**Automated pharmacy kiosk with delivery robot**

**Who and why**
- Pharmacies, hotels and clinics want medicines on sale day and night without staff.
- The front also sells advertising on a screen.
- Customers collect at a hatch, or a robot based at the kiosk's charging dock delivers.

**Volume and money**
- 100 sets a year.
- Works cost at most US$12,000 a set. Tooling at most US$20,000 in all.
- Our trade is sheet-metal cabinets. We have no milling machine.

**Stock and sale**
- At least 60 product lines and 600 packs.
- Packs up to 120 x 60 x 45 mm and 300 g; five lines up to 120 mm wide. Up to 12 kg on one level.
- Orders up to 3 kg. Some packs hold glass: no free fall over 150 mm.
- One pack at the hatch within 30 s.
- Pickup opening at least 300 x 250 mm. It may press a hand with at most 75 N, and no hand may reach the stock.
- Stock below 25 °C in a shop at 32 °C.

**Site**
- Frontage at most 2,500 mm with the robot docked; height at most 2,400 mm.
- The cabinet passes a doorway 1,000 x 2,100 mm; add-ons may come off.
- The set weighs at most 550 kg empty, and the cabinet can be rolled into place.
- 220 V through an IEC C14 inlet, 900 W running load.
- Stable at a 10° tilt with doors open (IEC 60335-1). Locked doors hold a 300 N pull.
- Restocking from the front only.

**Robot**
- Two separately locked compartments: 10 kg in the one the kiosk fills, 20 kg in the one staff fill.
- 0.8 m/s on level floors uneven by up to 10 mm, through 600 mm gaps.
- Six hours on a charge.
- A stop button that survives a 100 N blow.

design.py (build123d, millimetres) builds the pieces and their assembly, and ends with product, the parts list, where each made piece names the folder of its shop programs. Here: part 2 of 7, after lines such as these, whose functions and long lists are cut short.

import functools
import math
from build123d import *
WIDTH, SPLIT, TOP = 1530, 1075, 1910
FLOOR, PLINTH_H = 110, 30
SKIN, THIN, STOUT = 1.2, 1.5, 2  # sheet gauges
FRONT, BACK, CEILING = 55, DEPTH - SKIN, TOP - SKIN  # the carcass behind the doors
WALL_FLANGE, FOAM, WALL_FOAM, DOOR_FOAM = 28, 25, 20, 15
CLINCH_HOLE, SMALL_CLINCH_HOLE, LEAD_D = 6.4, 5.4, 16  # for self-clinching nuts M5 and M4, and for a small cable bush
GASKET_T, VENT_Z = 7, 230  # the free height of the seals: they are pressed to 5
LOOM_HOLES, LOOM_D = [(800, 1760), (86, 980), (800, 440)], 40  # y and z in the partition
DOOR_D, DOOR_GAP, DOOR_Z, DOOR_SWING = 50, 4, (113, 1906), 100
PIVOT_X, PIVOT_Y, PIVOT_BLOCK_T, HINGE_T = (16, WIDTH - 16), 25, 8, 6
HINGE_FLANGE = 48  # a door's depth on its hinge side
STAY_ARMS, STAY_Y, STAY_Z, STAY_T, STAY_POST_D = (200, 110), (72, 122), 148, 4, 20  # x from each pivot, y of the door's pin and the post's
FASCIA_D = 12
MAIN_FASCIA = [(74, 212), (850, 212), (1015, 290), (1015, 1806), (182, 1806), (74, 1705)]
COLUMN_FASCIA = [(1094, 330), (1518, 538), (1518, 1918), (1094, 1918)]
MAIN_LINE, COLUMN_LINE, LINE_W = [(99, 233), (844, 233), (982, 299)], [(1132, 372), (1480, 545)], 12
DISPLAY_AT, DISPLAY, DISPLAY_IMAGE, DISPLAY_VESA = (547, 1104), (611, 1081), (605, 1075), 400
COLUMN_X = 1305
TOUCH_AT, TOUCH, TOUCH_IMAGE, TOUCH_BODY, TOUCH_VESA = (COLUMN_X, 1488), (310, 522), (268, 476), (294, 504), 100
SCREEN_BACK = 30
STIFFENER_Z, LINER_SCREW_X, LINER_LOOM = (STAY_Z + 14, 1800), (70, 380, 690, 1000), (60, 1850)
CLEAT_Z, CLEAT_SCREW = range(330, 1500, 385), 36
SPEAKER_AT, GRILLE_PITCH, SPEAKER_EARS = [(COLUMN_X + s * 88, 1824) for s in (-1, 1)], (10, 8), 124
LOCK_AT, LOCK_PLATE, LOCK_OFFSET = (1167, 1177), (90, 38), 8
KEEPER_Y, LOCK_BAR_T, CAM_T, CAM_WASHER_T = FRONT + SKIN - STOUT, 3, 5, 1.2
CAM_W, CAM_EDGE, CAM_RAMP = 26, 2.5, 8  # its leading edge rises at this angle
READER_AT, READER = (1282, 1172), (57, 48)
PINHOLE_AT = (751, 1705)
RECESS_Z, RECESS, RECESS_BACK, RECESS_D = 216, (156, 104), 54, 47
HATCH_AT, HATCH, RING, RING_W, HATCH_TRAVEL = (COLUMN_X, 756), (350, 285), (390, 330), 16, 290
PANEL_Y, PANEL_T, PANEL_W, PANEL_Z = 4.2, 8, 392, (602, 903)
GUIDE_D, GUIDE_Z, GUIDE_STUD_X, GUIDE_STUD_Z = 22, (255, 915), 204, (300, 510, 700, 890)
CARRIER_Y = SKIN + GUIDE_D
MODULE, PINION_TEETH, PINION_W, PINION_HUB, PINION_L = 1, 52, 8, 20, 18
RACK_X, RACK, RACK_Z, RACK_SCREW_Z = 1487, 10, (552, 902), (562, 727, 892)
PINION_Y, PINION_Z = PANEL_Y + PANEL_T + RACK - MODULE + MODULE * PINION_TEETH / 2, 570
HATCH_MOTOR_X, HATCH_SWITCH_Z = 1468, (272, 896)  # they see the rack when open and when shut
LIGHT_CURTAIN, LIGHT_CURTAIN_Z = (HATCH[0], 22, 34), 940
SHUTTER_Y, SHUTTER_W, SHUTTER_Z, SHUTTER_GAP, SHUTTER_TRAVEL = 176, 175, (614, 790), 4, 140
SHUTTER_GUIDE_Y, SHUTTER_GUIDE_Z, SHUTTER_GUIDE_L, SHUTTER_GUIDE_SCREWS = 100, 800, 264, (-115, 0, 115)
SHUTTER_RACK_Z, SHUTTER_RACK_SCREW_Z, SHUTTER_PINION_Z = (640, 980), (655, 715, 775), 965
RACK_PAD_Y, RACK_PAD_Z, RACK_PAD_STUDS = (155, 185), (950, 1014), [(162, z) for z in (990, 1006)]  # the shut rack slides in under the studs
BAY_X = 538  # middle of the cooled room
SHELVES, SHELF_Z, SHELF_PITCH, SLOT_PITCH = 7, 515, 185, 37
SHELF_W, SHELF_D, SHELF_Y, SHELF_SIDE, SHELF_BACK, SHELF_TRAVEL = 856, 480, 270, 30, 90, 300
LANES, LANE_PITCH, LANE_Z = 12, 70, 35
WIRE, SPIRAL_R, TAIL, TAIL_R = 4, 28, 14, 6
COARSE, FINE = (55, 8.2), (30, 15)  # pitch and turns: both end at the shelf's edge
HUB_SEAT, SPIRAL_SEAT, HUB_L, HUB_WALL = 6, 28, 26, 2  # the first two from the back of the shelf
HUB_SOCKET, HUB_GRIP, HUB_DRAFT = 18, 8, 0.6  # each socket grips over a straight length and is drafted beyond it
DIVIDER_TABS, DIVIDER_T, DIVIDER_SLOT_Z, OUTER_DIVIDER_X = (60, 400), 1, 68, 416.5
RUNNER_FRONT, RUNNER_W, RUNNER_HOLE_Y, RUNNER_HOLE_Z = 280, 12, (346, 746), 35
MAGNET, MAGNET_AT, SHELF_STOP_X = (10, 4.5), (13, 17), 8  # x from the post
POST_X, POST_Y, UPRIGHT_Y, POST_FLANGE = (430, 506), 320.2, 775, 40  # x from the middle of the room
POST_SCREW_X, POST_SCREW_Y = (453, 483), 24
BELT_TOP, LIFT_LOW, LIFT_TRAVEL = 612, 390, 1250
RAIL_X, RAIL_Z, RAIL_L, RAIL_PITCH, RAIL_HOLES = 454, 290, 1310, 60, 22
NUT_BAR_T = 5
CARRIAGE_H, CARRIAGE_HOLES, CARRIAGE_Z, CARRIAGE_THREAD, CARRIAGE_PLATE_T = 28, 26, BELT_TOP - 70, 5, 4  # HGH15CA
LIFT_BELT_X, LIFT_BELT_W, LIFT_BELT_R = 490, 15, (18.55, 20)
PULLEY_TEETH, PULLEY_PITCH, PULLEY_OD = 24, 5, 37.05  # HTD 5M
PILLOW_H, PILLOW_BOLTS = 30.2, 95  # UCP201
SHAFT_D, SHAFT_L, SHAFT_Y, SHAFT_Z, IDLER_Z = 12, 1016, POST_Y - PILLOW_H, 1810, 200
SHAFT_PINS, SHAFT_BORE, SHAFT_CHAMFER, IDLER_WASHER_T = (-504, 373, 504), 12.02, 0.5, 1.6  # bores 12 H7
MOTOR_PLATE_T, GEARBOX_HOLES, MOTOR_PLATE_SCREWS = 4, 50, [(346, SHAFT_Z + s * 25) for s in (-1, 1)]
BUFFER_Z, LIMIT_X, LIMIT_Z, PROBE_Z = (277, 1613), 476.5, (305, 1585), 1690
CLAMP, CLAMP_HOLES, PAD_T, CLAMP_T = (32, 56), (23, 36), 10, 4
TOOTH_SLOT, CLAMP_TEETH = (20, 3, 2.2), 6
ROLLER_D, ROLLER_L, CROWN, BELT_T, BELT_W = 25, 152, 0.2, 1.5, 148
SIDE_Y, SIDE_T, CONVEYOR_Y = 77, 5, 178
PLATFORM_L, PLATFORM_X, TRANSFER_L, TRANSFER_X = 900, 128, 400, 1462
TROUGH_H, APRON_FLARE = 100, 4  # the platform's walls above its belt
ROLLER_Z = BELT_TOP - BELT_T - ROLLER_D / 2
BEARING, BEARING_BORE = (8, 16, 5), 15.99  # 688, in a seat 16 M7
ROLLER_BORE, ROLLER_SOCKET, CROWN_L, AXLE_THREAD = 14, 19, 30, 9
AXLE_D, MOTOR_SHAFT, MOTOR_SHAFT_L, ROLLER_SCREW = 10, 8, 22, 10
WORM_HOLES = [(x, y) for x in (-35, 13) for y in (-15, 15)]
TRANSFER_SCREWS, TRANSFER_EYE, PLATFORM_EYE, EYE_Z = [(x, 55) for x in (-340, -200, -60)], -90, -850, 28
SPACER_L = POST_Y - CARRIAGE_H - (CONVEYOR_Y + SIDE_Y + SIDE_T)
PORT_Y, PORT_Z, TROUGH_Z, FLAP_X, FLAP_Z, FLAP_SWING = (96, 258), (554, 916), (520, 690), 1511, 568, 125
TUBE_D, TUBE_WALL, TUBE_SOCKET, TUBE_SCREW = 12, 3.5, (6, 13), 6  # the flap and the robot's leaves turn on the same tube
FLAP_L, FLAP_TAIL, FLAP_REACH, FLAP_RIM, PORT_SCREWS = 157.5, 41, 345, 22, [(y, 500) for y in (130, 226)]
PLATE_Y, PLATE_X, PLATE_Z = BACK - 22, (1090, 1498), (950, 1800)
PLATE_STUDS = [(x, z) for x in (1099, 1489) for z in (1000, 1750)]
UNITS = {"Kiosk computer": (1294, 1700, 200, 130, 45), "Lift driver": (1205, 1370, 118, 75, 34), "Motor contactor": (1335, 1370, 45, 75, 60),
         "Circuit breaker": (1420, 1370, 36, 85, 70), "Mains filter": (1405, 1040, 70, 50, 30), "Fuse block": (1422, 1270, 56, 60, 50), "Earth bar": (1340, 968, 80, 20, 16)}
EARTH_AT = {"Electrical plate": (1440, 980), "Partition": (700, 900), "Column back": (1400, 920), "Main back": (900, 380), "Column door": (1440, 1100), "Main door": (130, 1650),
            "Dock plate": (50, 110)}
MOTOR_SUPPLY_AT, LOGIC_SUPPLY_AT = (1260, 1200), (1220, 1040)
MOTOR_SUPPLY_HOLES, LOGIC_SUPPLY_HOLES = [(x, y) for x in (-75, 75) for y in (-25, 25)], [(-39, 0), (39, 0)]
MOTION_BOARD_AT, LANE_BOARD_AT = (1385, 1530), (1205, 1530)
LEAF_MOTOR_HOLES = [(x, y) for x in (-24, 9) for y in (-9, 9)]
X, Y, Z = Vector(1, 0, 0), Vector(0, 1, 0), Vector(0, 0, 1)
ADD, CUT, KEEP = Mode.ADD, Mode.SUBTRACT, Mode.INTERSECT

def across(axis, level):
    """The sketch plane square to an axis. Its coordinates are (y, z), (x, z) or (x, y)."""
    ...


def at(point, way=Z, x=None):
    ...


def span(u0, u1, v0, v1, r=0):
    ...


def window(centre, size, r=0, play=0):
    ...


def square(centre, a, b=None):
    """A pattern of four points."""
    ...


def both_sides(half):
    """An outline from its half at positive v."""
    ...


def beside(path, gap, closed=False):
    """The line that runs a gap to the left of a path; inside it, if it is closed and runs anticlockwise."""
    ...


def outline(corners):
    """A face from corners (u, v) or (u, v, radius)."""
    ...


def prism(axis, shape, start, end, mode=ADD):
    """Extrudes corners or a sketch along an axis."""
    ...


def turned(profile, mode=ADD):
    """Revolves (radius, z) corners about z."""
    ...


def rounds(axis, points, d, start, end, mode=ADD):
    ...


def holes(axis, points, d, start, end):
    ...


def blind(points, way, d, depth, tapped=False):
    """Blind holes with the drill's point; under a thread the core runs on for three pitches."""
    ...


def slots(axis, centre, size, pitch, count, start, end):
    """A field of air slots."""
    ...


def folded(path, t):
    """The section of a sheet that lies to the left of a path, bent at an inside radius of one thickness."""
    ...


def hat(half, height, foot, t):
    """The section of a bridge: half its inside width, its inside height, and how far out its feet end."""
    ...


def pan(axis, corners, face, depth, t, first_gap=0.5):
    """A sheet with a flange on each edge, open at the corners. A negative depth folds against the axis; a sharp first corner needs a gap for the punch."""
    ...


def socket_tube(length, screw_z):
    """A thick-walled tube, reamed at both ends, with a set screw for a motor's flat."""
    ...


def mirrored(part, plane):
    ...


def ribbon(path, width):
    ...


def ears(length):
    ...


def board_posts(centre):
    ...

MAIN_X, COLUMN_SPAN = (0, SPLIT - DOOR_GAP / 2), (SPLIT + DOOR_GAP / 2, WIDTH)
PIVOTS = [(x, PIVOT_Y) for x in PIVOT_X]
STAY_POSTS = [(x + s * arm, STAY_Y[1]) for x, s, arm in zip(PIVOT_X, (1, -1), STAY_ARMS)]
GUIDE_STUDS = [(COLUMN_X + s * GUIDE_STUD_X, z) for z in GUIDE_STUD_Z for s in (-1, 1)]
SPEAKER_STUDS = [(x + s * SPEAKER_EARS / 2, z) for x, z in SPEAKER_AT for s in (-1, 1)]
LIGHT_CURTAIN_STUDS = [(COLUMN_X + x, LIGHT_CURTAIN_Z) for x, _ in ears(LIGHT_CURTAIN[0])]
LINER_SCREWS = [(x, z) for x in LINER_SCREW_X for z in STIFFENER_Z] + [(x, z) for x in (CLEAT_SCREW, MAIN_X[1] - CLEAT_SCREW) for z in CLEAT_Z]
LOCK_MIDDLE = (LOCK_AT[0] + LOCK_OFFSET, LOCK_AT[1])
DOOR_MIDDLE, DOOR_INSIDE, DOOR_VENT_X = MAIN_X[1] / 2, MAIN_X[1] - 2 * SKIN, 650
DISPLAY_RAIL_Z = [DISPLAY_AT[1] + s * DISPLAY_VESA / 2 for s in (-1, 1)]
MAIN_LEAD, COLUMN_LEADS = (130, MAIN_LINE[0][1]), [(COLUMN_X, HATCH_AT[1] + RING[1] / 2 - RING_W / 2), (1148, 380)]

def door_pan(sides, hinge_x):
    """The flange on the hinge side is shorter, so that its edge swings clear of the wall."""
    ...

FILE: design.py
def make_main_door():
    with BuildPart() as part:
        door_pan(MAIN_X, MAIN_X[0])
        prism("Y", window(DISPLAY_AT, DISPLAY, 1, 2), 0, SKIN, CUT)
        holes("Y", [PINHOLE_AT, MAIN_LEAD], 10, 0, SKIN)
        holes("Y", [EARTH_AT["Main door"]], 4, 0, SKIN)
        holes("Z", PIVOTS[:1], 10.5, *DOOR_Z)
        slots("Z", (DOOR_VENT_X, 20), (60, 4), (70, 8), (10, 4), *DOOR_Z)  # room air rises behind the display and leaves at the top
        slots("X", (16, 400), (4, 60), (8, 70), (2, 6), 0, SKIN)
    return part.part


def make_main_fascia():
    with BuildPart() as part:
        pan("Y", MAIN_FASCIA, -FASCIA_D, FASCIA_D, SKIN)
        for opening in (window(DISPLAY_AT, DISPLAY, play=0.5), beside(ribbon(MAIN_LINE, LINE_W), -0.3, True)):
            prism("Y", opening, -FASCIA_D, SKIN - FASCIA_D, CUT)
        holes("Y", [PINHOLE_AT], 9, -FASCIA_D, SKIN - FASCIA_D)
    return part.part


def make_display_rail():
    with BuildPart() as part:
        prism("X", folded([(16, 25), (0, 25), (0, -25), (16, -25)], STOUT), -DOOR_INSIDE / 2, DOOR_INSIDE / 2)
        holes("Y", [(DISPLAY_AT[0] - DOOR_MIDDLE + s * DISPLAY_VESA / 2, 0) for s in (-1, 1)], 6.6, 0, STOUT)  # VESA 400
    return part.part


def make_door_stiffener():
    with BuildPart() as part:
        prism("X", folded([(SKIN, 12), (SKIN, -14), (DOOR_D - SKIN, -14), (DOOR_D - SKIN, 12)], SKIN), 30, MAIN_X[1] - 30)
        holes("Y", [(x, 0) for x in LINER_SCREW_X], 3.2, DOOR_D / 2, DOOR_D)
        slots("Z", (DOOR_VENT_X, 20), (56, 24), (70, 0), (10, 1), -14, 0)
    return part.part


def make_door_liner():
    with BuildPart() as part:
        prism("Y", beside(span(MAIN_X[0] + DOOR_D - HINGE_FLANGE, MAIN_X[1], *DOOR_Z), 1.7, True), -SKIN, 0)
        holes("Y", LINER_SCREWS, 4.5, -SKIN, 0)
        holes("Y", [LINER_LOOM], LOOM_D, -SKIN, 0)
        prism("Y", window((STAY_POSTS[0][0], STAY_Z - PIVOT_BLOCK_T / 2), (60, PIVOT_BLOCK_T), 1, 1), -SKIN, 0, CUT)  # the stay's lug
    return part.part


def door_foam(z0, z1):
    """A board on the liner, between the cleats: it keeps the display's heat out of the store."""
    with BuildPart() as part:
        prism("Y", span(CLEAT_SCREW + 11, MAIN_X[1] - CLEAT_SCREW - 11, z0, z1), -DOOR_FOAM, 0)
    return part.part


def make_lower_door_foam():
    return door_foam(STIFFENER_Z[0] + 14, DISPLAY_RAIL_Z[0] - 27)


def make_middle_door_foam():
    return door_foam(DISPLAY_RAIL_Z[0] + 27, DISPLAY_RAIL_Z[1] - 27)


def make_upper_door_foam():
    return door_foam(DISPLAY_RAIL_Z[1] + 27, STIFFENER_Z[1] - 16)


def make_liner_cleat():
    """It backs the liner where the gasket presses."""
    with BuildPart() as part:
        prism("Z", folded([(44, 0), (0, 0), (0, -22)], SKIN), -125, 125)
        holes("Y", [(CLEAT_SCREW - SKIN, 0)], 3.2, -SKIN, 0)
    return part.part


def make_pivot_block():
    with BuildPart() as part:
        prism("Z", window((0, 0), (26, 44), 3), 0, PIVOT_BLOCK_T)
        Hole(4)
    return part.part


def make_stay_lug():
    with BuildPart() as part:
        prism("Z", [(-50, 6, 3), (50, 6, 3), (50, 44, 3), (30, 44), (14, STAY_Y[0] + 14, 8), (-14, STAY_Y[0] + 14, 8), (-30, 44), (-50, 44, 3)], -PIVOT_BLOCK_T, 0)
        holes("Z", [(0, STAY_Y[0])], 8, -PIVOT_BLOCK_T, 0)
    return part.part


def make_stay_channel():
    """With the column door's skin and bottom flange it makes a box under the lug."""
    height, rear = STAY_Z - PIVOT_BLOCK_T - DOOR_Z[0] - SKIN, DOOR_D - 2
    with BuildPart() as part:
        prism("X", folded([(rear, 0), (rear, height), (SKIN, height), (SKIN, 3)], STOUT), -60, 90)
    return part.part


def make_stay_post():
    with BuildPart() as part:
        turned(span(4, STAY_POST_D / 2, 0, STAY_Z - FLOOR))
    return part.part


def stay(arm):
    """A link on the door's pin; the end of its slot meets the post's pin when the door stands open."""
    pin, post = (Vector(arm, y - PIVOT_Y) for y in STAY_Y)
    shut, opened = (post - pin).length, round((post - pin.rotate(Axis.Z, -DOOR_SWING)).length, 1)
    with BuildPart() as part:
        with BuildSketch():
            SlotCenterPoint((0, opened / 2), (0, opened + 2), 24)
            SlotCenterPoint((0, (shut - 4 + opened) / 2), (0, opened), 10.4, mode=CUT)
            Circle(5.2, mode=CUT)
        extrude(amount=STAY_T)
    return part.part


def make_main_stay():
    return stay(STAY_ARMS[0])


def make_column_stay():
    return stay(STAY_ARMS[1])


def make_door_tongue():
    """Each door shows one to its switch; the column door shuts over that of the main door."""
    with BuildPart() as part:
        prism("Z", folded([(42, 0), (0, 0), (0, -26)], STOUT), -25, 25)
    return part.part


GASKET_W, GASKET_X, GASKET_Z = 11, (17, 1058), (124, 1897)
GASKET_SECTION = [(-GASKET_W / 2, 0), (GASKET_W / 2, 0), (GASKET_W / 2, 1.5), (-3.4, 1.5), (4.4, GASKET_T - 0.8), (3.9, GASKET_T), (-GASKET_W / 2, 1.5)]


def gasket(length):
    """An extruded EPDM lip seal; some 20 N lay the whole frame's lip over."""
    with BuildPart() as part:
        prism("Z", GASKET_SECTION, 0, length)
    return part.part


def make_upright_gasket():
    return gasket(GASKET_Z[1] - GASKET_Z[0])


def make_level_gasket():
    return gasket(GASKET_X[1] - GASKET_X[0] - 2 * GASKET_W)


def make_display(glass, body, vesa, thread):
    """An open-frame display that looks toward +z; its back, with the VESA threads, lies on z = 0."""
    front = SCREEN_BACK + FASCIA_D
    with BuildPart() as part:
        prism("Z", window((0, 0), body), 0, front)
        prism("Z", window((0, 0), glass), front, front + 1)
        holes("Z", square((0, 0), vesa), thread, 0, 12)
    return part.part


def make_pinhole_camera():
    with BuildPart() as part:
        turned([(0, -20), (4.45, -20), (4.45, 0), (6, 0), (5, 1.5), (2, 1.5), (2, 0.5), (0, 0.5)])
    return part.part


LED_T = 3


def light_line(path, depth):
    with BuildPart() as part:
        prism("Y", ribbon(path, LINE_W), -depth, 0)
    return part.part


def light_ring(depth):
    with BuildPart() as part:
        with BuildSketch(Plane.XZ):
            RectangleRounded(*RING, 28)
            RectangleRounded(RING[0] - 2 * RING_W, RING[1] - 2 * RING_W, 28 - RING_W, mode=CUT)
        extrude(amount=depth)
    return part.part


def make_main_light_line():
    return light_line(MAIN_LINE, 10)


def make_column_light_line():
    return light_line(COLUMN_LINE, 10)


def make_light_ring():
    return light_ring(10)


def make_reader_window():
    """It blanks the place of a card reader."""
    with BuildPart() as part:
        with BuildSketch(Plane.XZ):
            RectangleRounded(*READER, 1)
        extrude(amount=FASCIA_D)
    return part.part


def make_column_door():
    with BuildPart() as part:
        door_pan(COLUMN_SPAN, COLUMN_SPAN[1])
        for opening in (window(TOUCH_AT, TOUCH_BODY, 1, 2), window(HATCH_AT, HATCH, 8), window((COLUMN_X, RECESS_Z), RECESS), *(window(p, (104, 38), 12) for p in SPEAKER_AT)):
            prism("Y", opening, 0, SKIN, CUT)
        holes("Y", [*GUIDE_STUDS, *SPEAKER_STUDS, *LIGHT_CURTAIN_STUDS, EARTH_AT["Column door"]], 4, 0, SKIN)
        holes("Y", [LOCK_AT], 22.5, 0, SKIN)
        holes("Y", COLUMN_LEADS, 7, 0, SKIN)
        holes("Z", PIVOTS[1:], 10.5, *DOOR_Z)
    return part.part


def make_column_fascia():
    y0, y1 = -FASCIA_D, SKIN - FASCIA_D
    grille = [(x + i * GRILLE_PITCH[0], z + k * GRILLE_PITCH[1]) for x, z in SPEAKER_AT for k in range(-2, 3) for i in range(-5, 6) if abs(k) < 2 or abs(i) < 4]
    with BuildPart() as part:
        pan("Y", COLUMN_FASCIA, y0, FASCIA_D, SKIN, first_gap=8)
        for opening in (window(TOUCH_AT, TOUCH_BODY, play=0.5), window(HATCH_AT, RING, 28.3, 0.3), beside(ribbon(COLUMN_LINE, LINE_W), -0.3, True),
                        window(READER_AT, READER, 1, 0.3), window(LOCK_MIDDLE, LOCK_PLATE, play=-3.8)):
            prism("Y", opening, y0, y1, CUT)
        holes("Y", grille, 4.5, y0, y1)
    return part.part


def make_scanner_recess():
    """A back, two splayed wings, a floor and a ceiling, folded from one blank; origin in the middle of its mouth."""
    a, b, h = RECESS[0] / 2, RECESS_BACK / 2, RECESS[1] / 2
    with BuildPart() as part:
        prism("Z", folded([(-a, 0), (-b, RECESS_D), (b, RECESS_D), (a, 0)], SKIN), 2 - h, h - 2)
        prism("X", folded([(RECESS_D - 6, h), (RECESS_D, h), (RECESS_D, -h), (RECESS_D - 6, -h)], SKIN), 1.5 - b, b - 1.5)
        for z in (h, -h - SKIN):
            prism("Z", [(-a - 3, 0), (a + 3, 0), (b + 6, RECESS_D - 3), (-b - 6, RECESS_D - 3)], z, z + SKIN)
    return part.part


def make_screen_bracket():
    with BuildPart() as part:
        prism("Z", hat(TOUCH_BODY[0] / 2 + 8, SCREEN_BACK - SKIN, TOUCH_BODY[0] / 2 + 34, STOUT), -70, 70)
        holes("Y", square((0, 0), TOUCH_VESA), 4.5, 0, 2 * SCREEN_BACK)  # VESA 100
    return part.part


def make_speaker():
    with BuildPart() as part:
        prism("Z", window((0, 0), (SPEAKER_EARS + 12, 44), 8), 0, 2)
        prism("Z", window((0, 0), (100, 38), 16), 2, 16)
        rounds("Z", [(0, 0)], 34, 16, 30)
        prism("Z", window((0, 0), (94, 32), 14), 0, 8, CUT)
        holes("Z", [(s * SPEAKER_EARS / 2, 0) for s in (-1, 1)], 4.5, 0, 2)
    return part.part


LOCK_L = KEEPER_Y + STOUT + LOCK_BAR_T + 0.2


def make_lock_case():
    """It seats on the door's skin at z = 0 and looks toward +z."""
    with BuildPart() as part:
        prism("Z", window((LOCK_OFFSET, 0), LOCK_PLATE, 2), FASCIA_D, FASCIA_D + 3)
        prism("Z", window((LOCK_OFFSET, 0), LOCK_PLATE, 1, -4), 0, FASCIA_D)
        rounds("Z", [(0, 0)], 22, 0.2 - LOCK_L, 0)
        Hole(6.05)
    return part.part


def make_lock_handle():
    with BuildPart() as part:
        prism("Z", window((LOCK_OFFSET, 0), (78, 26), 12), FASCIA_D + 3.1, FASCIA_D + 8)
        rounds("Z", [(0, 0)], 12, -LOCK_L, FASCIA_D + 4)
        prism("Z", window((0, 0), (8, 8)), -LOCK_L - CAM_T, -LOCK_L)
        holes("Z", [(0, 0)], 5, -LOCK_L - CAM_T, 8 - LOCK_L)
        prism("Z", window((0, 0), (2, 7)), 0, FASCIA_D + 8, CUT)
    return part.part


def make_lock_keys():
    """One key sits in the lock, and two hang from it; the bunch is one piece"""
    z = FASCIA_D + 8
    with BuildPart() as part:
        prism("Z", window((0, 0), (2, 7)), 0, z + 1)
        prism("X", span(-30, 9, z + 0.5, z + 20, 8), -2, 2)
        for s in (-1, 1):
            prism("Z", [(0, -24), (s * 9, -27), (s * 13, -58), (s * 10, -59), (s * 14, -93), (s * 10, -94), (s * 5, -59), (s * 2, -58)], z + 6, z + 12)
    return part.part


def make_lock_cam():
    """Its long ramp draws the door in behind the lock bar."""
    a = CAM_W / 2
    with BuildPart() as part:
        prism("Z", span(-a, a, -30, a, 12), 0, CAM_T)
        prism("Y", [(-a, CAM_EDGE), (a, CAM_EDGE + CAM_W * math.tan(math.radians(CAM_RAMP))), (-a, 2 * CAM_T)], -31, CAM_W, CUT)
        prism("Z", window((0, 0), (8.2, 8.2)), 0, CAM_T, CUT)
    return part.part


# ======================================================================== cabinet: pickup hatch behind its panel
def make_hatch_panel():
    a, (z0, z1), tail = PANEL_W / 2, PANEL_Z, RACK_X - COLUMN_X - 12
    with BuildPart() as part:
        prism("Y", [(-a, z0, 2), (tail, z0, 5), (tail, RACK_Z[0], 2), (a, RACK_Z[0], 2), (a, z1, 2), (-a, z1, 2)], 0, PANEL_T)
        holes("Y", [(RACK_X - COLUMN_X, z) for z in RACK_SCREW_Z], 3.4, 0, PANEL_T)
    return part.part


GROOVE = (PANEL_Y - SKIN - 0.4, PANEL_Y - SKIN + PANEL_T + 0.4, GUIDE_STUD_X - PANEL_W / 2 - 0.6)
GUIDE_SECTION = [(-7, 0), (15, 0), (15, GROOVE[0]), (GROOVE[2], GROOVE[0]), (GROOVE[2], GROOVE[1]), (15, GROOVE[1]), (15, GUIDE_D), (-7, GUIDE_D)]


def make_left_hatch_guide():
    with BuildPart() as part:
        prism("Z", GUIDE_SECTION, *GUIDE_Z)
        holes("Y", [(0, z) for z in GUIDE_STUD_Z], 4.5, 0, GUIDE_D)
    return part.part


def make_right_hatch_guide():
    return mirrored(make_left_hatch_guide(), Plane.YZ)


def rack(ends, screws, pinion_z):
    """The pitch line runs along z through the origin, where a gap lies; the teeth point to +y."""
    pitch, lean = math.pi * MODULE, math.tan(math.radians(20))
    z0, z1 = (z - pinion_z for z in ends)
    gap = outline(both_sides([(1.1 * MODULE, pitch / 4 + 1.1 * MODULE * lean), (-1.25 * MODULE, pitch / 4 - 1.25 * MODULE * lean)]))
    with BuildPart() as part:
        prism("Z", span(-RACK / 2, RACK / 2, MODULE - RACK, MODULE), z0, z1)
        prism("X", Sketch([Pos(0, k * pitch) * gap for k in range(round(z0 / pitch), round(z1 / pitch) + 1)]), -RACK, RACK, CUT)
        blind([(0, MODULE - RACK, z - pinion_z) for z in screws], Y, 3, 4.8, tapped=True)
    return part.part


def make_hatch_rack():
    return rack(RACK_Z, RACK_SCREW_Z, PINION_Z)


def gear_outline(teeth, backlash):
    """Involute teeth of 20 degrees, the first on +x."""
    r = MODULE * teeth / 2
    base, involute = r * math.cos(math.radians(20)), lambda a: math.tan(a) - a
    half = lambda rho: (math.pi * MODULE / 2 - backlash) / (2 * r) + involute(math.radians(20)) - involute(math.acos(base / rho))
    point = lambda k, side, rho: Vector(rho, 0).rotate(Axis.Z, 360 * k / teeth + side * math.degrees(half(rho)))
    radii, edges = (r - 1.25 * MODULE, r, r + MODULE), []
    for k in range(teeth):
        up, down = [point(k, -1, rho) for rho in radii], [point(k, 1, rho) for rho in radii[::-1]]
        edges += [Edge.make_three_point_arc(*up), Edge.make_line(up[2], down[0]), Edge.make_three_point_arc(*down), Edge.make_line(down[2], point(k + 1, -1, radii[0]))]
    return Face(Wire(edges))


BACKLASH, PINION_SCREW_Z = 0.15, 5


def make_hatch_pinion():
    with BuildPart() as part:
        rounds("Z", [(0, 0)], PINION_HUB, 0, PINION_L)
        prism("Z", gear_outline(PINION_TEETH, BACKLASH), PINION_L - PINION_W, PINION_L)
        Hole(MOTOR_SHAFT / 2)
        holes("X", [(0, PINION_SCREW_Z)], 4, -PINION_HUB, 0)
    return part.part


def make_hatch_carrier():
    """It ties the two guides together; its top flange is the sill."""
    a, sill = GUIDE_STUD_X + 8, HATCH_AT[1] - HATCH[1] / 2
    with BuildPart() as part:
        prism("Y", [(-a, 284), (150, 284), (150, 258), (a, 258), (a, 535), (164, 535), (164, 600), (-175, 600), (-175, 535), (-a, 535)], 0, STOUT)
        prism("X", folded([(CONVEYOR_Y - SIDE_Y - SIDE_T - 5 - CARRIER_Y, sill), (0, sill), (0, 600)], STOUT), -175, 164)
        holes("Y", [(x - COLUMN_X, z) for x, z in GUIDE_STUDS[:4]], 4.5, 0, STOUT)
        holes("Y", [(RACK_X - COLUMN_X, HATCH_SWITCH_Z[0])], 8, 0, STOUT)
    return part.part


def make_switch_plate():
    with BuildPart() as part:
        prism("Y", span(RACK_X - COLUMN_X - 12, GUIDE_STUD_X + 8, GUIDE_STUD_Z[2] - 10, GUIDE_Z[1], 3), 0, STOUT)
        holes("Y", [(GUIDE_STUD_X, z) for z in GUIDE_STUD_Z[2:]], 4.5, 0, STOUT)
        holes("Y", [(RACK_X - COLUMN_X, HATCH_SWITCH_Z[1])], 8, 0, STOUT)
    return part.part


def make_hatch_motor_bracket():
    """Origin on the pinion's axis, at the gearbox's face; its foot is welded to the carrier below the motor."""
    y = CARRIER_Y + STOUT - PINION_Y
    with BuildPart() as part:
        prism("X", [(y + 5, -140), (24, -140), (24, 20), (y + 0.5, 20), (y + 0.5, -100), (y + 5, -100)], 0, STOUT)
        prism("Z", folded([(-28, y), (STOUT, y), (STOUT, y + 10)], STOUT), -140, -104)
        holes("X", [(v, u) for u, v in WORM_HOLES], 4.5, 0, STOUT)
        holes("X", [(0, 0)], 14, 0, STOUT)
    return part.part


def make_light_curtain():
    """It seats on z = 0 and looks toward -y, down behind the panel onto the sill."""
    length, width, height = LIGHT_CURTAIN
    with BuildPart() as part:
        prism("Z", window((0, 0), (length + 26, 14), 3), 0, 2)
        prism("X", span(-width / 2, width / 2, 0, height, 2), -length / 2, length / 2)
        prism("Y", window((0, height - 8), (length - 6, 8), 2), -width / 2 - 1, 0)
        holes("Z", ears(length), 4.5, 0, 2)
    return part.part


# ======================================================================== cabinet: shutter
SHUTTER_GROOVE = (SHUTTER_GAP - 0.3, SHUTTER_GAP + STOUT + 0.3, SHUTTER_GUIDE_Y - SHUTTER_W / 2 - 0.4)
SHUTTER_GUIDE_SECTION = [(0, -8), (12, -8), (12, 20), (SHUTTER_GROOVE[1], 20), SHUTTER_GROOVE[1:], SHUTTER_GROOVE[::2], (SHUTTER_GROOVE[0], 20), (0, 20)]


def make_shutter():
    """It closes the store whenever the hatch or the side port is open; its notch straddles the transfer belt's fence."""
    with BuildPart() as part:
        prism("X", span(-SHUTTER_W / 2, SHUTTER_W / 2, *SHUTTER_Z, 3), 0, STOUT)
        prism("X", span(CONVEYOR_Y + SIDE_Y - 2 - SHUTTER_Y, SHUTTER_W, 0, ROLLER_Z + 68, 2), 0, STOUT, CUT)
        holes("X", [(0, z) for z in SHUTTER_RACK_SCREW_Z], 3.4, 0, STOUT)
    return part.part


def make_shutter_guide():
    """It is screwed on from inside the store."""
    with BuildPart() as part:
        prism("Z", SHUTTER_GUIDE_SECTION, -SHUTTER_GUIDE_L / 2, SHUTTER_GUIDE_L / 2)
        holes("X", [(0, z) for z in SHUTTER_GUIDE_SCREWS], 3.3, 0, 12)
    return part.part


def make_shutter_rack():
    return rack(SHUTTER_RACK_Z, SHUTTER_RACK_SCREW_Z, SHUTTER_PINION_Z)


RACK_PAD_T = SHUTTER_GROOVE[0] + STOUT  # the rack lies on it when the shutter lies on its guides' inner lips


def make_rack_pad():
    """It backs the shutter's rack opposite the pinion, and keeps the teeth in mesh."""
    with BuildPart() as part:
        prism("X", span(*RACK_PAD_Y, *RACK_PAD_Z), 0, RACK_PAD_T)
        holes("X", RACK_PAD_STUDS, 4.5, 0, RACK_PAD_T)
    return part.part


SHUTTER_PITCH_X = SHUTTER_GAP + STOUT + RACK - MODULE  # from the partition
SHUTTER_PINION_X = SHUTTER_PITCH_X + MODULE * PINION_TEETH / 2


def make_shutter_bracket():
    """Origin on the partition, level with the pinion's axis and the gearbox's face."""
    with BuildPart() as part:
        prism("Z", folded([(0, 40), (0, -STOUT), (SHUTTER_PINION_X + 23, -STOUT)], STOUT), -21, 43)
        holes("Y", [(SHUTTER_PINION_X + v, -u) for u, v in WORM_HOLES], 4.5, -STOUT, 0)
        holes("Y", [(SHUTTER_PINION_X, 0)], 14, -STOUT, 0)
    return part.part


# ======================================================================== cabinet: shelves and lanes
SHELF_LEVELS = [SHELF_Z + k * SHELF_PITCH for k in range(SHELVES)]
LANE_X = [(k - (LANES - 1) / 2) * LANE_PITCH for k in range(LANES)]
DIVIDER_X = [-OUTER_DIVIDER_X, *(x + LANE_PITCH / 2 for x in LANE_X[:-1]), OUTER_DIVIDER_X]
MAGNET_Y, SHELF_STOP_Y = SHELF_Y + SHELF_D + MAGNET[1], SHELF_Y + SHELF_D - SKIN - SHELF_TRAVEL - 2
RAIL_SCREW_Z = [(RAIL_L - (RAIL_HOLES - 1) * RAIL_PITCH) / 2 + k * RAIL_PITCH for k in range(RAIL_HOLES)]
IDLER_FACE, IDLER_SCREWS = LIFT_BELT_X - 10 - IDLER_WASHER_T, [(RAIL_X, IDLER_Z + s * 18) for s in (-1, 1)]
HOOK_X = 17


SLOT_LEVELS = range(SHELF_Z, SHELF_Z + (SHELVES - 1) * SHELF_PITCH + 1, SLOT_PITCH)


def post_ends(screws):
    holes("Z", screws, 5.5, FLOOR, FLOOR + STOUT)
    holes("Z", screws, CLINCH_HOLE, CEILING - STOUT, CEILING)


@functools.cache
def make_right_lift_post():
    """Its web carries the lift, its inner flange the shelves. x counts from the middle of the room."""
    with BuildPart() as part:
        pan("Y", span(*POST_X, FLOOR, CEILING), 0, POST_FLANGE, STOUT)
        holes("Y", [(RAIL_X, RAIL_Z + z) for z in RAIL_SCREW_Z], 4.5, 0, STOUT)
        holes("Y", [(RAIL_X, z) for z in BUFFER_Z], 5.5, 0, STOUT)
        holes("Y", IDLER_SCREWS, CLINCH_HOLE, 0, STOUT)
        holes("Y", [(RAIL_X, SHAFT_Z + s * PILLOW_BOLTS / 2) for s in (-1, 1)], 11, 0, STOUT)
        holes("Y", [(LIMIT_X, z) for z in (*LIMIT_Z, PROBE_Z)], 8.2, 0, STOUT)
        post_ends([(x, POST_SCREW_Y) for x in POST_SCREW_X])
        holes("X", [(RUNNER_HOLE_Y[0] - POST_Y, z + RUNNER_HOLE_Z) for z in SLOT_LEVELS], 5.5, POST_X[0], POST_X[0] + STOUT)
        holes("X", [(y - POST_Y, z) for y, z in MOTOR_PLATE_SCREWS], CLINCH_HOLE, POST_X[0], POST_X[0] + STOUT)
    return part.part


def make_left_lift_post():
    return mirrored(make_right_lift_post(), Plane.YZ)


def make_upright():
    half = (POST_X[1] - POST_X[0]) / 2
    with BuildPart() as part:
        pan("Y", span(-half, half, FLOOR, CEILING), 0, -POST_FLANGE, STOUT)
        post_ends([(x - sum(POST_X) / 2, -POST_SCREW_Y) for x in POST_SCREW_X])
        holes("X", [(RUNNER_HOLE_Y[1] - UPRIGHT_Y, z + RUNNER_HOLE_Z) for z in SLOT_LEVELS], 5.5, -half, half)
    return part.part


def make_nut_bar():
    """It lies behind a post's web and takes the screws of the rail and the buffers."""
    with BuildPart() as part:
        prism("Y", span(-10, 10, BUFFER_Z[0] - 12, BUFFER_Z[1] + 12), 0, NUT_BAR_T)
        holes("Y", [(0, RAIL_Z + z) for z in RAIL_SCREW_Z], 4, 0, NUT_BAR_T)
        holes("Y", [(0, z) for z in BUFFER_Z], 5, 0, NUT_BAR_T)
    return part.part


@functools.cache
def make_left_runner():
    """Its upper lip holds a drawn shelf down and takes the stop screw; the tab at its rear carries the magnet that keeps the shelf home."""
    rear, top = SHELF_Y + SHELF_D, SHELF_SIDE + 1 + STOUT
    lip = (RUNNER_HOLE_Y[0] + 16, RUNNER_HOLE_Y[1] - 16)
    with BuildPart() as part:
        prism("Y", folded([(0, 20), (0, -STOUT), (RUNNER_W, -STOUT)], STOUT), RUNNER_FRONT, rear - 2)
        prism("X", span(RUNNER_FRONT, rear + 2, 7, top - 2 * STOUT), 0, STOUT)
        for y in RUNNER_HOLE_Y:
            prism("X", span(y - 12, min(y + 12, rear + 2), 20, 44, 3), 0, STOUT)
        prism("Y", folded([(RUNNER_W, top), (0, top), (0, 20)], STOUT), *lip)
        prism("Z", folded([(21, MAGNET_Y + STOUT), (0, MAGNET_Y + STOUT), (0, rear)], STOUT), 7, 27)
        holes("X", [(y, RUNNER_HOLE_Z) for y in RUNNER_HOLE_Y], 5.5, 0, STOUT)
        holes("Y", [MAGNET_AT], 4.5, MAGNET_Y, MAGNET_Y + STOUT)
        holes("Z", [(SHELF_STOP_X, SHELF_STOP_Y)], 4, top - STOUT, top)
    return part.part


def make_right_runner():
    return mirrored(make_left_runner(), Plane.YZ)


def make_shelf_magnet():
    with BuildPart() as part:
        turned([(0, -8), (2, -8), (2, 0), (MAGNET[0] / 2, 0), (MAGNET[0] / 2, MAGNET[1]), (0, MAGNET[1])])
    return part.part

def make_shelf():
    a = SHELF_W / 2 - 0.7
    with BuildPart() as part:
        prism("Y", folded([(-a, SHELF_SIDE), (-a, 0), (a, 0), (a, SHELF_SIDE)], SKIN), 4, SHELF_D - 4)
        prism("X", folded([(SKIN, -20), (SKIN, 0), (20, 0)], SKIN), 22 - a, a - 22)
        prism("X", folded([(SHELF_D - 20, 0), (SHELF_D, 0), (SHELF_D, SHELF_BACK)], SKIN), 12 - a, a - 12)
        prism("Y", span(2.5 - a, a - 2.5, 8, SHELF_SIDE - 1), SHELF_D - SKIN, SHELF_D)  # the ears that meet the magnets and the stop screws
        prism("Y", span(5.5 - a, a - 5.5, 42, SHELF_BACK), SHELF_D - SKIN, SHELF_D)
        for x in DIVIDER_X:
            prism("Y", window((x, SHELF_BACK), (DIVIDER_T + 0.25, 2 * (SHELF_BACK - DIVIDER_SLOT_Z))), SHELF_D - SKIN, SHELF_D, CUT)
        with BuildSketch(across("Y", SHELF_D)):
            with Locations(*[(x, LANE_Z) for x in LANE_X]):
                Circle(8.1)
                with GridLocations(2 * HOOK_X - 1, 0, 2, 1):
                    Rectangle(3.2, 8.2)
        extrude(amount=SKIN, mode=CUT)
        with BuildSketch():
            with Locations(*[(x, y) for x in DIVIDER_X for y in DIVIDER_TABS]):
                Rectangle(DIVIDER_T + 0.25, 30.3)
        extrude(amount=SKIN, mode=CUT)
    return part.part


def make_divider():
    """Two tabs stand in the shelf's floor, and a hook in the slot of its rear wall keeps it upright."""
    hub, slot, top = SHELF_D - SPIRAL_SEAT - 4, DIVIDER_SLOT_Z - SKIN + 0.5, SHELF_BACK - SKIN
    with BuildPart() as part:
        prism("X", [(8, 0), (hub, 0, 3), (hub, slot, 3), (SHELF_D + 0.5, slot), (SHELF_D + 0.5, slot - 8, 2), (SHELF_D + 8, slot - 8, 2), (SHELF_D + 8, top, 3), (8, top, 20)],
              -DIVIDER_T / 2, DIVIDER_T / 2)
        for y in DIVIDER_TABS:
            prism("X", [(y - 15, 0), (y - 15, -9, 3), (y + 15, -9, 3), (y + 15, 0)], -DIVIDER_T / 2, DIVIDER_T / 2)
    return part.part


def make_lane_motor():
    """It seats on z = 0; two barbed hooks snap through the shelf's wall."""
    with BuildPart() as part:
        prism("Z", span(-22, 22, -22, 56), -20, 0)
        rounds("Z", [(0, 36)], 28, -52, -20)
        rounds("Z", [(0, 0)], 16, 0, 3)
        holes("Z", [(0, 0)], MOTOR_SHAFT + 0.05, -15, 3)
        for s in (-1, 1):
            prism("Z", window((s * HOOK_X, 0), (5, 10)), -10, 0, CUT)
            prism("Y", [(s * (HOOK_X + u), v) for u, v in ((-0.6, -10), (1, -10), (1, SKIN + 0.05), (1.6, SKIN + 0.05), (0.4, 4.5), (-0.6, 4.5))], -4, 4)
    return part.part


def make_lane_hub():
    """A disc with a spigot that centres the coil, a D socket for the motor, and a blind socket into which the load pushes the spiral's tail. The coil starts at z = 0."""
    disc, r = HUB_SEAT - SPIRAL_SEAT, SPIRAL_R - WIRE / 2 - 0.2
    with BuildPart() as part:
        turned([(0, disc), (SPIRAL_R + 1.5, disc), (SPIRAL_R + 1.5, disc + HUB_WALL), (r, disc + HUB_WALL, 0.6), (r - 0.4, disc + HUB_L), (r - 1.8, disc + HUB_L),
                (r - 2.2, disc + HUB_WALL, 0.6), (6.3, disc + HUB_WALL, 0.6), (6, disc + HUB_SOCKET), (0, disc + HUB_SOCKET)])
        with Locations((SPIRAL_R, -TAIL_R, disc)):
            Cone(3.8, 3.5, TAIL, align=(Align.CENTER, Align.CENTER, Align.MIN))
        with BuildSketch(Plane.XY.offset(disc + HUB_GRIP)) as socket:
            Circle((MOTOR_SHAFT - 0.1) / 2)
            with Locations((-MOTOR_SHAFT / 2, 0)):
                Rectangle(2, MOTOR_SHAFT, mode=CUT)
        with BuildSketch(Plane((SPIRAL_R, -TAIL_R, HUB_GRIP - TAIL_R - TAIL))) as tail:
            Circle((WIRE - 0.09) / 2)
        for seat, length in ((socket, HUB_SOCKET), (tail, TAIL)):
            extrude(seat.sketch, amount=-HUB_GRIP, mode=CUT)
            extrude(seat.sketch, amount=length - HUB_GRIP, taper=-HUB_DRAFT, mode=CUT)
    return part.part


def spiral(pitch, turns):
    """A right-handed coil along +z, with a straight tail toward -z."""
    lead = math.atan(pitch / (2 * math.pi * SPIRAL_R))
    with BuildPart() as part:
        with BuildLine():
            coil = Helix(pitch, pitch * turns, SPIRAL_R)
            knee = coil @ 0 - (coil % 0) * TAIL_R * math.tan(lead)
            heel = Vector(SPIRAL_R, -TAIL_R, knee.Z - TAIL_R * math.cos(lead))
            Line(knee, coil @ 0)
            TangentArc(heel, knee, tangent=Z)
            tail = Line((SPIRAL_R, -TAIL_R, -TAIL_R - TAIL), heel)
        with BuildSketch(Plane(tail @ 0)):
            Circle(WIRE / 2)
        sweep()
    return part.part


def make_coarse_spiral():
    return spiral(*COARSE)


def make_fine_spiral():
    return spiral(*FINE)


# ======================================================================== cabinet: lift
def make_lift_rail():
    """Size 15; it lies along x on z = 0."""
    with BuildPart() as part:
        prism("X", [(-7.5, 0), (7.5, 0), (7.5, 6), (5.5, 8), (7.5, 11), (7.5, 15), (-7.5, 15), (-7.5, 11), (-5.5, 8), (-7.5, 6)], 0, RAIL_L)
        with Locations(*[(x, 0, 15) for x in RAIL_SCREW_Z]):
            CounterBoreHole(2.25, 3.75, 5.3)
    return part.part


def make_lift_carriage():
    with BuildPart() as part:
        prism("X", span(-17, 17, 4.3, CARRIAGE_H), -30.7, 30.7)
        prism("X", [(-7.55, 0), (7.55, 0), (7.55, 6.03), (5.57, 8), (7.55, 10.97), (7.55, 15.05), (-7.55, 15.05), (-7.55, 10.97), (-5.57, 8), (-7.55, 6.03)], -31, 31, CUT)
        holes("Z", square((0, 0), CARRIAGE_HOLES), 4, CARRIAGE_H - CARRIAGE_THREAD, CARRIAGE_H)
    return part.part


def make_carriage_spacer():
    with BuildPart() as part:
        prism("Z", window((0, 0), (50, 34)), 0, SPACER_L)
        holes("Z", square((0, 0), CARRIAGE_HOLES), 4.5, 0, SPACER_L)
    return part.part


def make_carriage_plate():
    """One washer for a carriage's four screws."""
    with BuildPart() as part:
        prism("Z", window((0, 0), (38, 38), 3), 0, CARRIAGE_PLATE_T)
        holes("Z", square((0, 0), CARRIAGE_HOLES), 4.5, 0, CARRIAGE_PLATE_T)
    return part.part


def make_buffer(height=20):
    with BuildPart() as part:
        turned([(0, -8), (2.5, -8), (2.5, 0), (10, 0), (10, height), (0, height)])
    return part.part


def make_pillow_block():
    """UCP201; the shaft runs along z, the foot lies toward -y."""
    with BuildPart() as part:
        prism("Z", span(-63.5, 63.5, -PILLOW_H, 14 - PILLOW_H, 2), -19, 19)
        prism("Z", [(-34, -20), (34, -20), (29, 30, 28), (-29, 30, 28)], -12, 12)
        Hole(14.15)
        with BuildSketch(Plane.XZ), GridLocations(PILLOW_BOLTS, 0, 2, 1):
            SlotOverall(18, 13)
        extrude(amount=PILLOW_H, mode=CUT)
    return part.part


def make_pillow_ring():
    with BuildPart() as part:
        turned(span(SHAFT_BORE / 2, 14.1, -12.7, 18.3))
        holes("Y", [(0, 15)], 5, 0, 15)
    return part.part


def make_lift_shaft():
    with BuildPart() as part:
        rounds("X", [(0, 0)], SHAFT_D, -SHAFT_L / 2, SHAFT_L / 2)
        chamfer(part.edges().filter_by(GeomType.CIRCLE), SHAFT_CHAMFER)
        holes("Y", [(x, 0) for x in SHAFT_PINS], 4, -SHAFT_D, SHAFT_D)
    return part.part


def toothed_rim(width):
    r = PULLEY_OD / 2
    turned([(0, -width / 2), (21, -width / 2), (21, -8.5), (r, -8.5), (r, 8.5), (21, 8.5), (21, width / 2), (0, width / 2)])
    with PolarLocations(r - 0.6, PULLEY_TEETH):
        Cylinder(1.55, 17, mode=CUT)


def make_lift_pulley():
    with BuildPart() as part:
        toothed_rim(20)
        rounds("Z", [(0, 0)], 27, 10, 18)
        Hole(SHAFT_BORE / 2)
        holes("X", [(0, SHAFT_PINS[2] - LIFT_BELT_X)], 4, -14, 14)
    return part.part


def make_lift_idler():
    with BuildPart() as part:
        toothed_rim(19.6)
        Hole(4.01)
    return part.part


def make_belt(centres, inner, outer, width):
    """An endless belt round the origin and a point on -x; its teeth, if any, are left out"""
    with BuildPart() as part:
        with BuildSketch(), Locations((-centres / 2, 0)):
            SlotCenterToCenter(centres, 2 * outer)
            SlotCenterToCenter(centres, 2 * inner, mode=CUT)
        extrude(amount=width / 2, both=True)
    return part.part


def clamp_plate(t, hole):
    with BuildPart() as part:
        with BuildSketch():
            RectangleRounded(*CLAMP, 2)
            with GridLocations(*CLAMP_HOLES, 2, 2):
                Circle(hole / 2, mode=CUT)
        extrude(amount=t)
    return part.part


def make_belt_pad():
    return clamp_plate(PAD_T, 4.5)


def make_belt_clamp():
    """Six of the belt's teeth lie in its slots."""
    with BuildPart() as part:
        add(clamp_plate(CLAMP_T, 4))
        with BuildSketch(), GridLocations(0, PULLEY_PITCH, 1, CLAMP_TEETH):
            SlotOverall(*TOOTH_SLOT[:2])
        extrude(amount=TOOTH_SLOT[2], mode=CUT)
    return part.part


def make_idler_bracket():
    """Origin on the post's web behind the idler's seat; the slots tension the belt."""
    with BuildPart() as part:
        prism("Z", folded([(0, -PILLOW_H - 12), (0, 0), (-44, 0)], 3), -32, 32)
        holes("X", [(-PILLOW_H, 0)], 6.2, -3, 0)
        with BuildSketch(Plane.XZ), Locations(*[(x - IDLER_FACE, z - IDLER_Z) for x, z in IDLER_SCREWS]):
            SlotOverall(14, 5.5, rotation=90)
        extrude(amount=3, mode=CUT)
    return part.part


def make_lift_motor():
    """Worm box, motor, brake and encoder. The box seats on z = 0 and the motor points to -x."""
    with BuildPart() as part:
        prism("Z", span(-35, 35, -35, 52, 8), -45, 0)
        for d, x0, x1 in ((60, -135, -35), (56, -168, -135), (42, -188, -168)):
            rounds("X", [(25, -22.5 - 8)], d, x0, x1)
        holes("Z", [(0, 0)], 20.05, -45, 0)
        holes("Z", square((0, 0), GEARBOX_HOLES), 5, -9, 0)
    return part.part


def make_lift_motor_sleeve():
    with BuildPart() as part:
        turned(span(SHAFT_BORE / 2, 10, -59, 0))
        holes("X", [(0, SHAFT_PINS[1] - POST_X[0] + MOTOR_PLATE_T)], 4, -10, 10)
    return part.part


def make_lift_motor_plate():
    with BuildPart() as part:
        prism("Z", span(-35, 68, -36, 36, 5), 0, MOTOR_PLATE_T)
        holes("Z", square((0, 0), GEARBOX_HOLES) + [(y - SHAFT_Y, z - SHAFT_Z) for y, z in MOTOR_PLATE_SCREWS], 5.5, 0, MOTOR_PLATE_T)
        Hole(11)
    return part.part


# ======================================================================== cabinet: conveyors and side port
CARRIAGE_SCREWS = [p for s in (-1, 1) for p in square((BAY_X + s * RAIL_X, CARRIAGE_Z), CARRIAGE_HOLES)]
CLAMP_SCREWS = [p for s in (-1, 1) for p in square((BAY_X + s * LIFT_BELT_X, CARRIAGE_Z), *CLAMP_HOLES)]
JOURNAL_END, BEARING_SEAT = SIDE_Y + SIDE_T, ROLLER_L / 2 - BEARING[2]


def bed_screws(length):
    count = round(length / 250) + 1
    return [(-50 - k * (length - 100) / (count - 1), -2) for k in range(count)]


def make_drive_roller():
    """The motor's shaft enters at +z; the journal lies at -z."""
    r, j = ROLLER_D / 2, BEARING[0] / 2
    with BuildPart() as part:
        turned([(0, -JOURNAL_END), (j - 0.5, -JOURNAL_END), (j, 0.5 - JOURNAL_END), (j, -SIDE_Y), (AXLE_D / 2, -SIDE_Y), (AXLE_D / 2, -ROLLER_L / 2),
                (r - 0.5, -ROLLER_L / 2), (r, 0.5 - ROLLER_L / 2), (r, ROLLER_L / 2 - 0.5), (r - 0.5, ROLLER_L / 2), (0, ROLLER_L / 2)])
        blind([(0, 0, ROLLER_L / 2)], -Z, MOTOR_SHAFT, ROLLER_SOCKET)
        holes("X", [(0, ROLLER_L / 2 - ROLLER_SCREW)], 4, -r, 0)
    return part.part


def make_idler_roller():
    r, h, seat = ROLLER_D / 2, ROLLER_L / 2, BEARING_BORE / 2
    with BuildPart() as part:
        turned(both_sides([(ROLLER_BORE / 2, BEARING_SEAT), (seat, BEARING_SEAT), (seat, h - 0.3), (seat + 0.3, h), (r - CROWN, h), (r, h - CROWN_L)]))
    return part.part


def make_idler_axle():
    j = BEARING[0] / 2
    with BuildPart() as part:
        turned(both_sides([(0, SIDE_Y), (j - 0.4, SIDE_Y), (j, SIDE_Y - 0.4), (j, BEARING_SEAT), (AXLE_D / 2, BEARING_SEAT)]))
        for s in (-1, 1):
            blind([(0, 0, s * SIDE_Y)], Z * -s, 4, AXLE_THREAD, tapped=True)
    return part.part


def conveyor_side(length, corners):
    """A side plate with the screws of the bed and the idler's slot: at its outer end the elastic belt is stretched by 2 %."""
    prism("Y", corners, 0, SIDE_T)
    holes("Y", bed_screws(length), 4.5, 0, SIDE_T)
    prism("Y", window((5 - length, 0), (14.5, 4.5), 2.25), 0, SIDE_T, CUT)


def motor_side(length, eye_x, top):
    """Its raised edge is the fence."""
    conveyor_side(length, [(-length - 8, -14, 3), (-26, -14, 4), (-26, -43, 3), (22, -43, 3), (22, top, 3), (-length - 8, top, 3)])
    with Locations(*[at((v, 0, u), -Y) for u, v in WORM_HOLES]):
        CounterSinkHole(2.25, 4.5, SIDE_T, 90)
    holes("Y", [(0, 0)], 14, 0, SIDE_T)
    holes("Y", [(eye_x, EYE_Z)], 8, 0, SIDE_T)


def make_platform_fence():
    with BuildPart() as part:
        motor_side(PLATFORM_L, PLATFORM_EYE, BELT_TOP + TROUGH_H - ROLLER_Z)
    return part.part


def make_transfer_fence():
    with BuildPart() as part:
        motor_side(TRANSFER_L, TRANSFER_EYE, 66)
        holes("Y", TRANSFER_SCREWS, 5.5, 0, SIDE_T)
    return part.part


def make_platform_beam():
    """Its two ears go to the carriages and the lift belts. The right rail leads; wide holes let the left carriage find its own place."""
    mid, outer, inner = PLATFORM_X - BAY_X, LIFT_BELT_X + CLAMP[0] / 2 + 2, RAIL_X - 22
    with BuildPart() as part:
        conveyor_side(PLATFORM_L, [(mid - outer, -86, 3), (mid - inner, -86, 3), (mid - inner + 50, -26, 10), (mid + inner - 50, -26, 10), (mid + inner, -86, 3),
                                   (mid + outer, -86, 3), (mid + outer, 13, 3), (mid - outer, 13, 3)])
        holes("Y", [(0, 0)], BEARING_BORE, 0, SIDE_T)
        holes("Y", [(PLATFORM_X - x, z - ROLLER_Z) for x, z in CARRIAGE_SCREWS[4:] + CLAMP_SCREWS], 4.5, 0, SIDE_T)
        holes("Y", [(PLATFORM_X - x, z - ROLLER_Z) for x, z in CARRIAGE_SCREWS[:4]], 6.5, 0, SIDE_T)
    return part.part


def make_platform_apron():
    """The platform's rear and end wall. The lift stops with its flared edge just under a shelf, so that a carton falls wholly inside."""
    belt, y = BELT_TOP - ROLLER_Z, -JOURNAL_END
    with BuildPart() as part:
        prism("X", folded([(y, -12), (y, belt + TROUGH_H - 20), (y - APRON_FLARE, belt + TROUGH_H)], SKIN), 20 - PLATFORM_L, 16)
        prism("Z", folded([(0, y - SKIN), (20, y - SKIN), (20, SIDE_Y - 1)], SKIN), belt, belt + TROUGH_H - 24)
        holes("Y", [(0, 0)], 18, y - SKIN, y)
        holes("Y", bed_screws(PLATFORM_L), 4.5, y - SKIN, y)
    return part.part


def make_transfer_beam():
    with BuildPart() as part:
        conveyor_side(TRANSFER_L, span(-TRANSFER_L - 8, 14, -14, 13, 3))
        holes("Y", [(0, 0)], BEARING_BORE, 0, SIDE_T)
    return part.part


def slider_bed(length):
    top = ROLLER_D / 2 - 0.2
    with BuildPart() as part:
        prism("X", folded([(SIDE_Y, -9), (SIDE_Y, top), (-SIDE_Y, top), (-SIDE_Y, -9)], SKIN), 22 - length, -16)
        holes("Y", bed_screws(length), 3.2, -SIDE_Y, SIDE_Y)
    return part.part


def make_platform_bed():
    return slider_bed(PLATFORM_L)


def make_transfer_bed():
    return slider_bed(TRANSFER_L)


def make_port_trough():
    """Origin on the flap's axis; its cheeks carry the motor and the bush."""
    y0, y1, (floor, top), wall = PORT_Y[0] - STOUT, PORT_Y[1] + STOUT, (z - FLAP_Z for z in TROUGH_Z), WIDTH - SKIN - FLAP_X
    with BuildPart() as part:
        prism("X", folded([(y0, top), (y0, floor - STOUT), (y1, floor - STOUT), (y1, top)], STOUT), -18, wall - 5)
        for y in (y0, y1 - STOUT):
            prism("Y", span(0, wall - 0.3, floor + 6, top), y, y + STOUT)
        prism("Y", folded([(wall, floor - 30), (wall, floor), (0, floor)], STOUT), y0 + 8, y1 - 8)
        holes("Y", [(v, -u) for u, v in LEAF_MOTOR_HOLES], 3.4, y0, y0 + STOUT)
        holes("Y", [(v, -u) for u, v in LEAF_MOTOR_HOLES], 6, y1 - STOUT, y1)  # for the driver
        holes("Y", [(0, 0)], 7, y0, y0 + STOUT)
        holes("Y", [(0, 0)], 8, y1 - STOUT, y1)
        holes("X", [(y, z - FLAP_Z) for y, z in PORT_SCREWS], CLINCH_HOLE, wall - STOUT, wall)
    return part.part


def make_flap_tube():
    return socket_tube(FLAP_L, TUBE_SCREW)


def make_port_flap():
    """Folded out, it lies on its tube as a smooth chute of 35 degrees from the transfer belt's roller to the robot's lower deck. Its rims stiffen it, and close the port when it is shut."""
    with BuildPart() as part:
        prism("X", span(5, FLAP_L - 5, -FLAP_TAIL, 50, 2), -THIN, 0)
        prism("Z", folded([(FLAP_RIM, FLAP_L), (-THIN, FLAP_L), (-THIN, 0), (FLAP_RIM, 0)], THIN), 40, FLAP_REACH - 4)
        prism("Y", folded([(FLAP_RIM, FLAP_REACH), (-THIN, FLAP_REACH), (-THIN, FLAP_REACH - 10)], THIN), 4, FLAP_L - 4)
    return part.part


# ======================================================================== cabinet: electrics
UNIT_SCREWS = [(x + u, z) for x, z, length, _, _ in UNITS.values() for u, _ in ears(length)]
SUPPLY_SCREWS = [(x + u, z + v) for (x, z), fixings in ((MOTOR_SUPPLY_AT, MOTOR_SUPPLY_HOLES), (LOGIC_SUPPLY_AT, LOGIC_SUPPLY_HOLES)) for u, v in fixings]
BOARD_POSTS = board_posts(MOTION_BOARD_AT) + board_posts(LANE_BOARD_AT)


def make_electrical_plate():
    (x0, x1), y = PLATE_X, PLATE_Y - BACK
    with BuildPart() as part:
        prism("Z", folded([(x0, -STOUT), (x0 + 22, -STOUT), (x0 + 22, y), (x1 - 22, y), (x1 - 22, -STOUT), (x1, -STOUT)], STOUT), *PLATE_Z)
        for points, d in ((PLATE_STUDS, 4.5), (UNIT_SCREWS, SMALL_CLINCH_HOLE), ([EARTH_AT["Electrical plate"]], 4), (SUPPLY_SCREWS, 4.5), (BOARD_POSTS, 4.2)):
            holes("Y", points, d, y, 0)
    return part.part
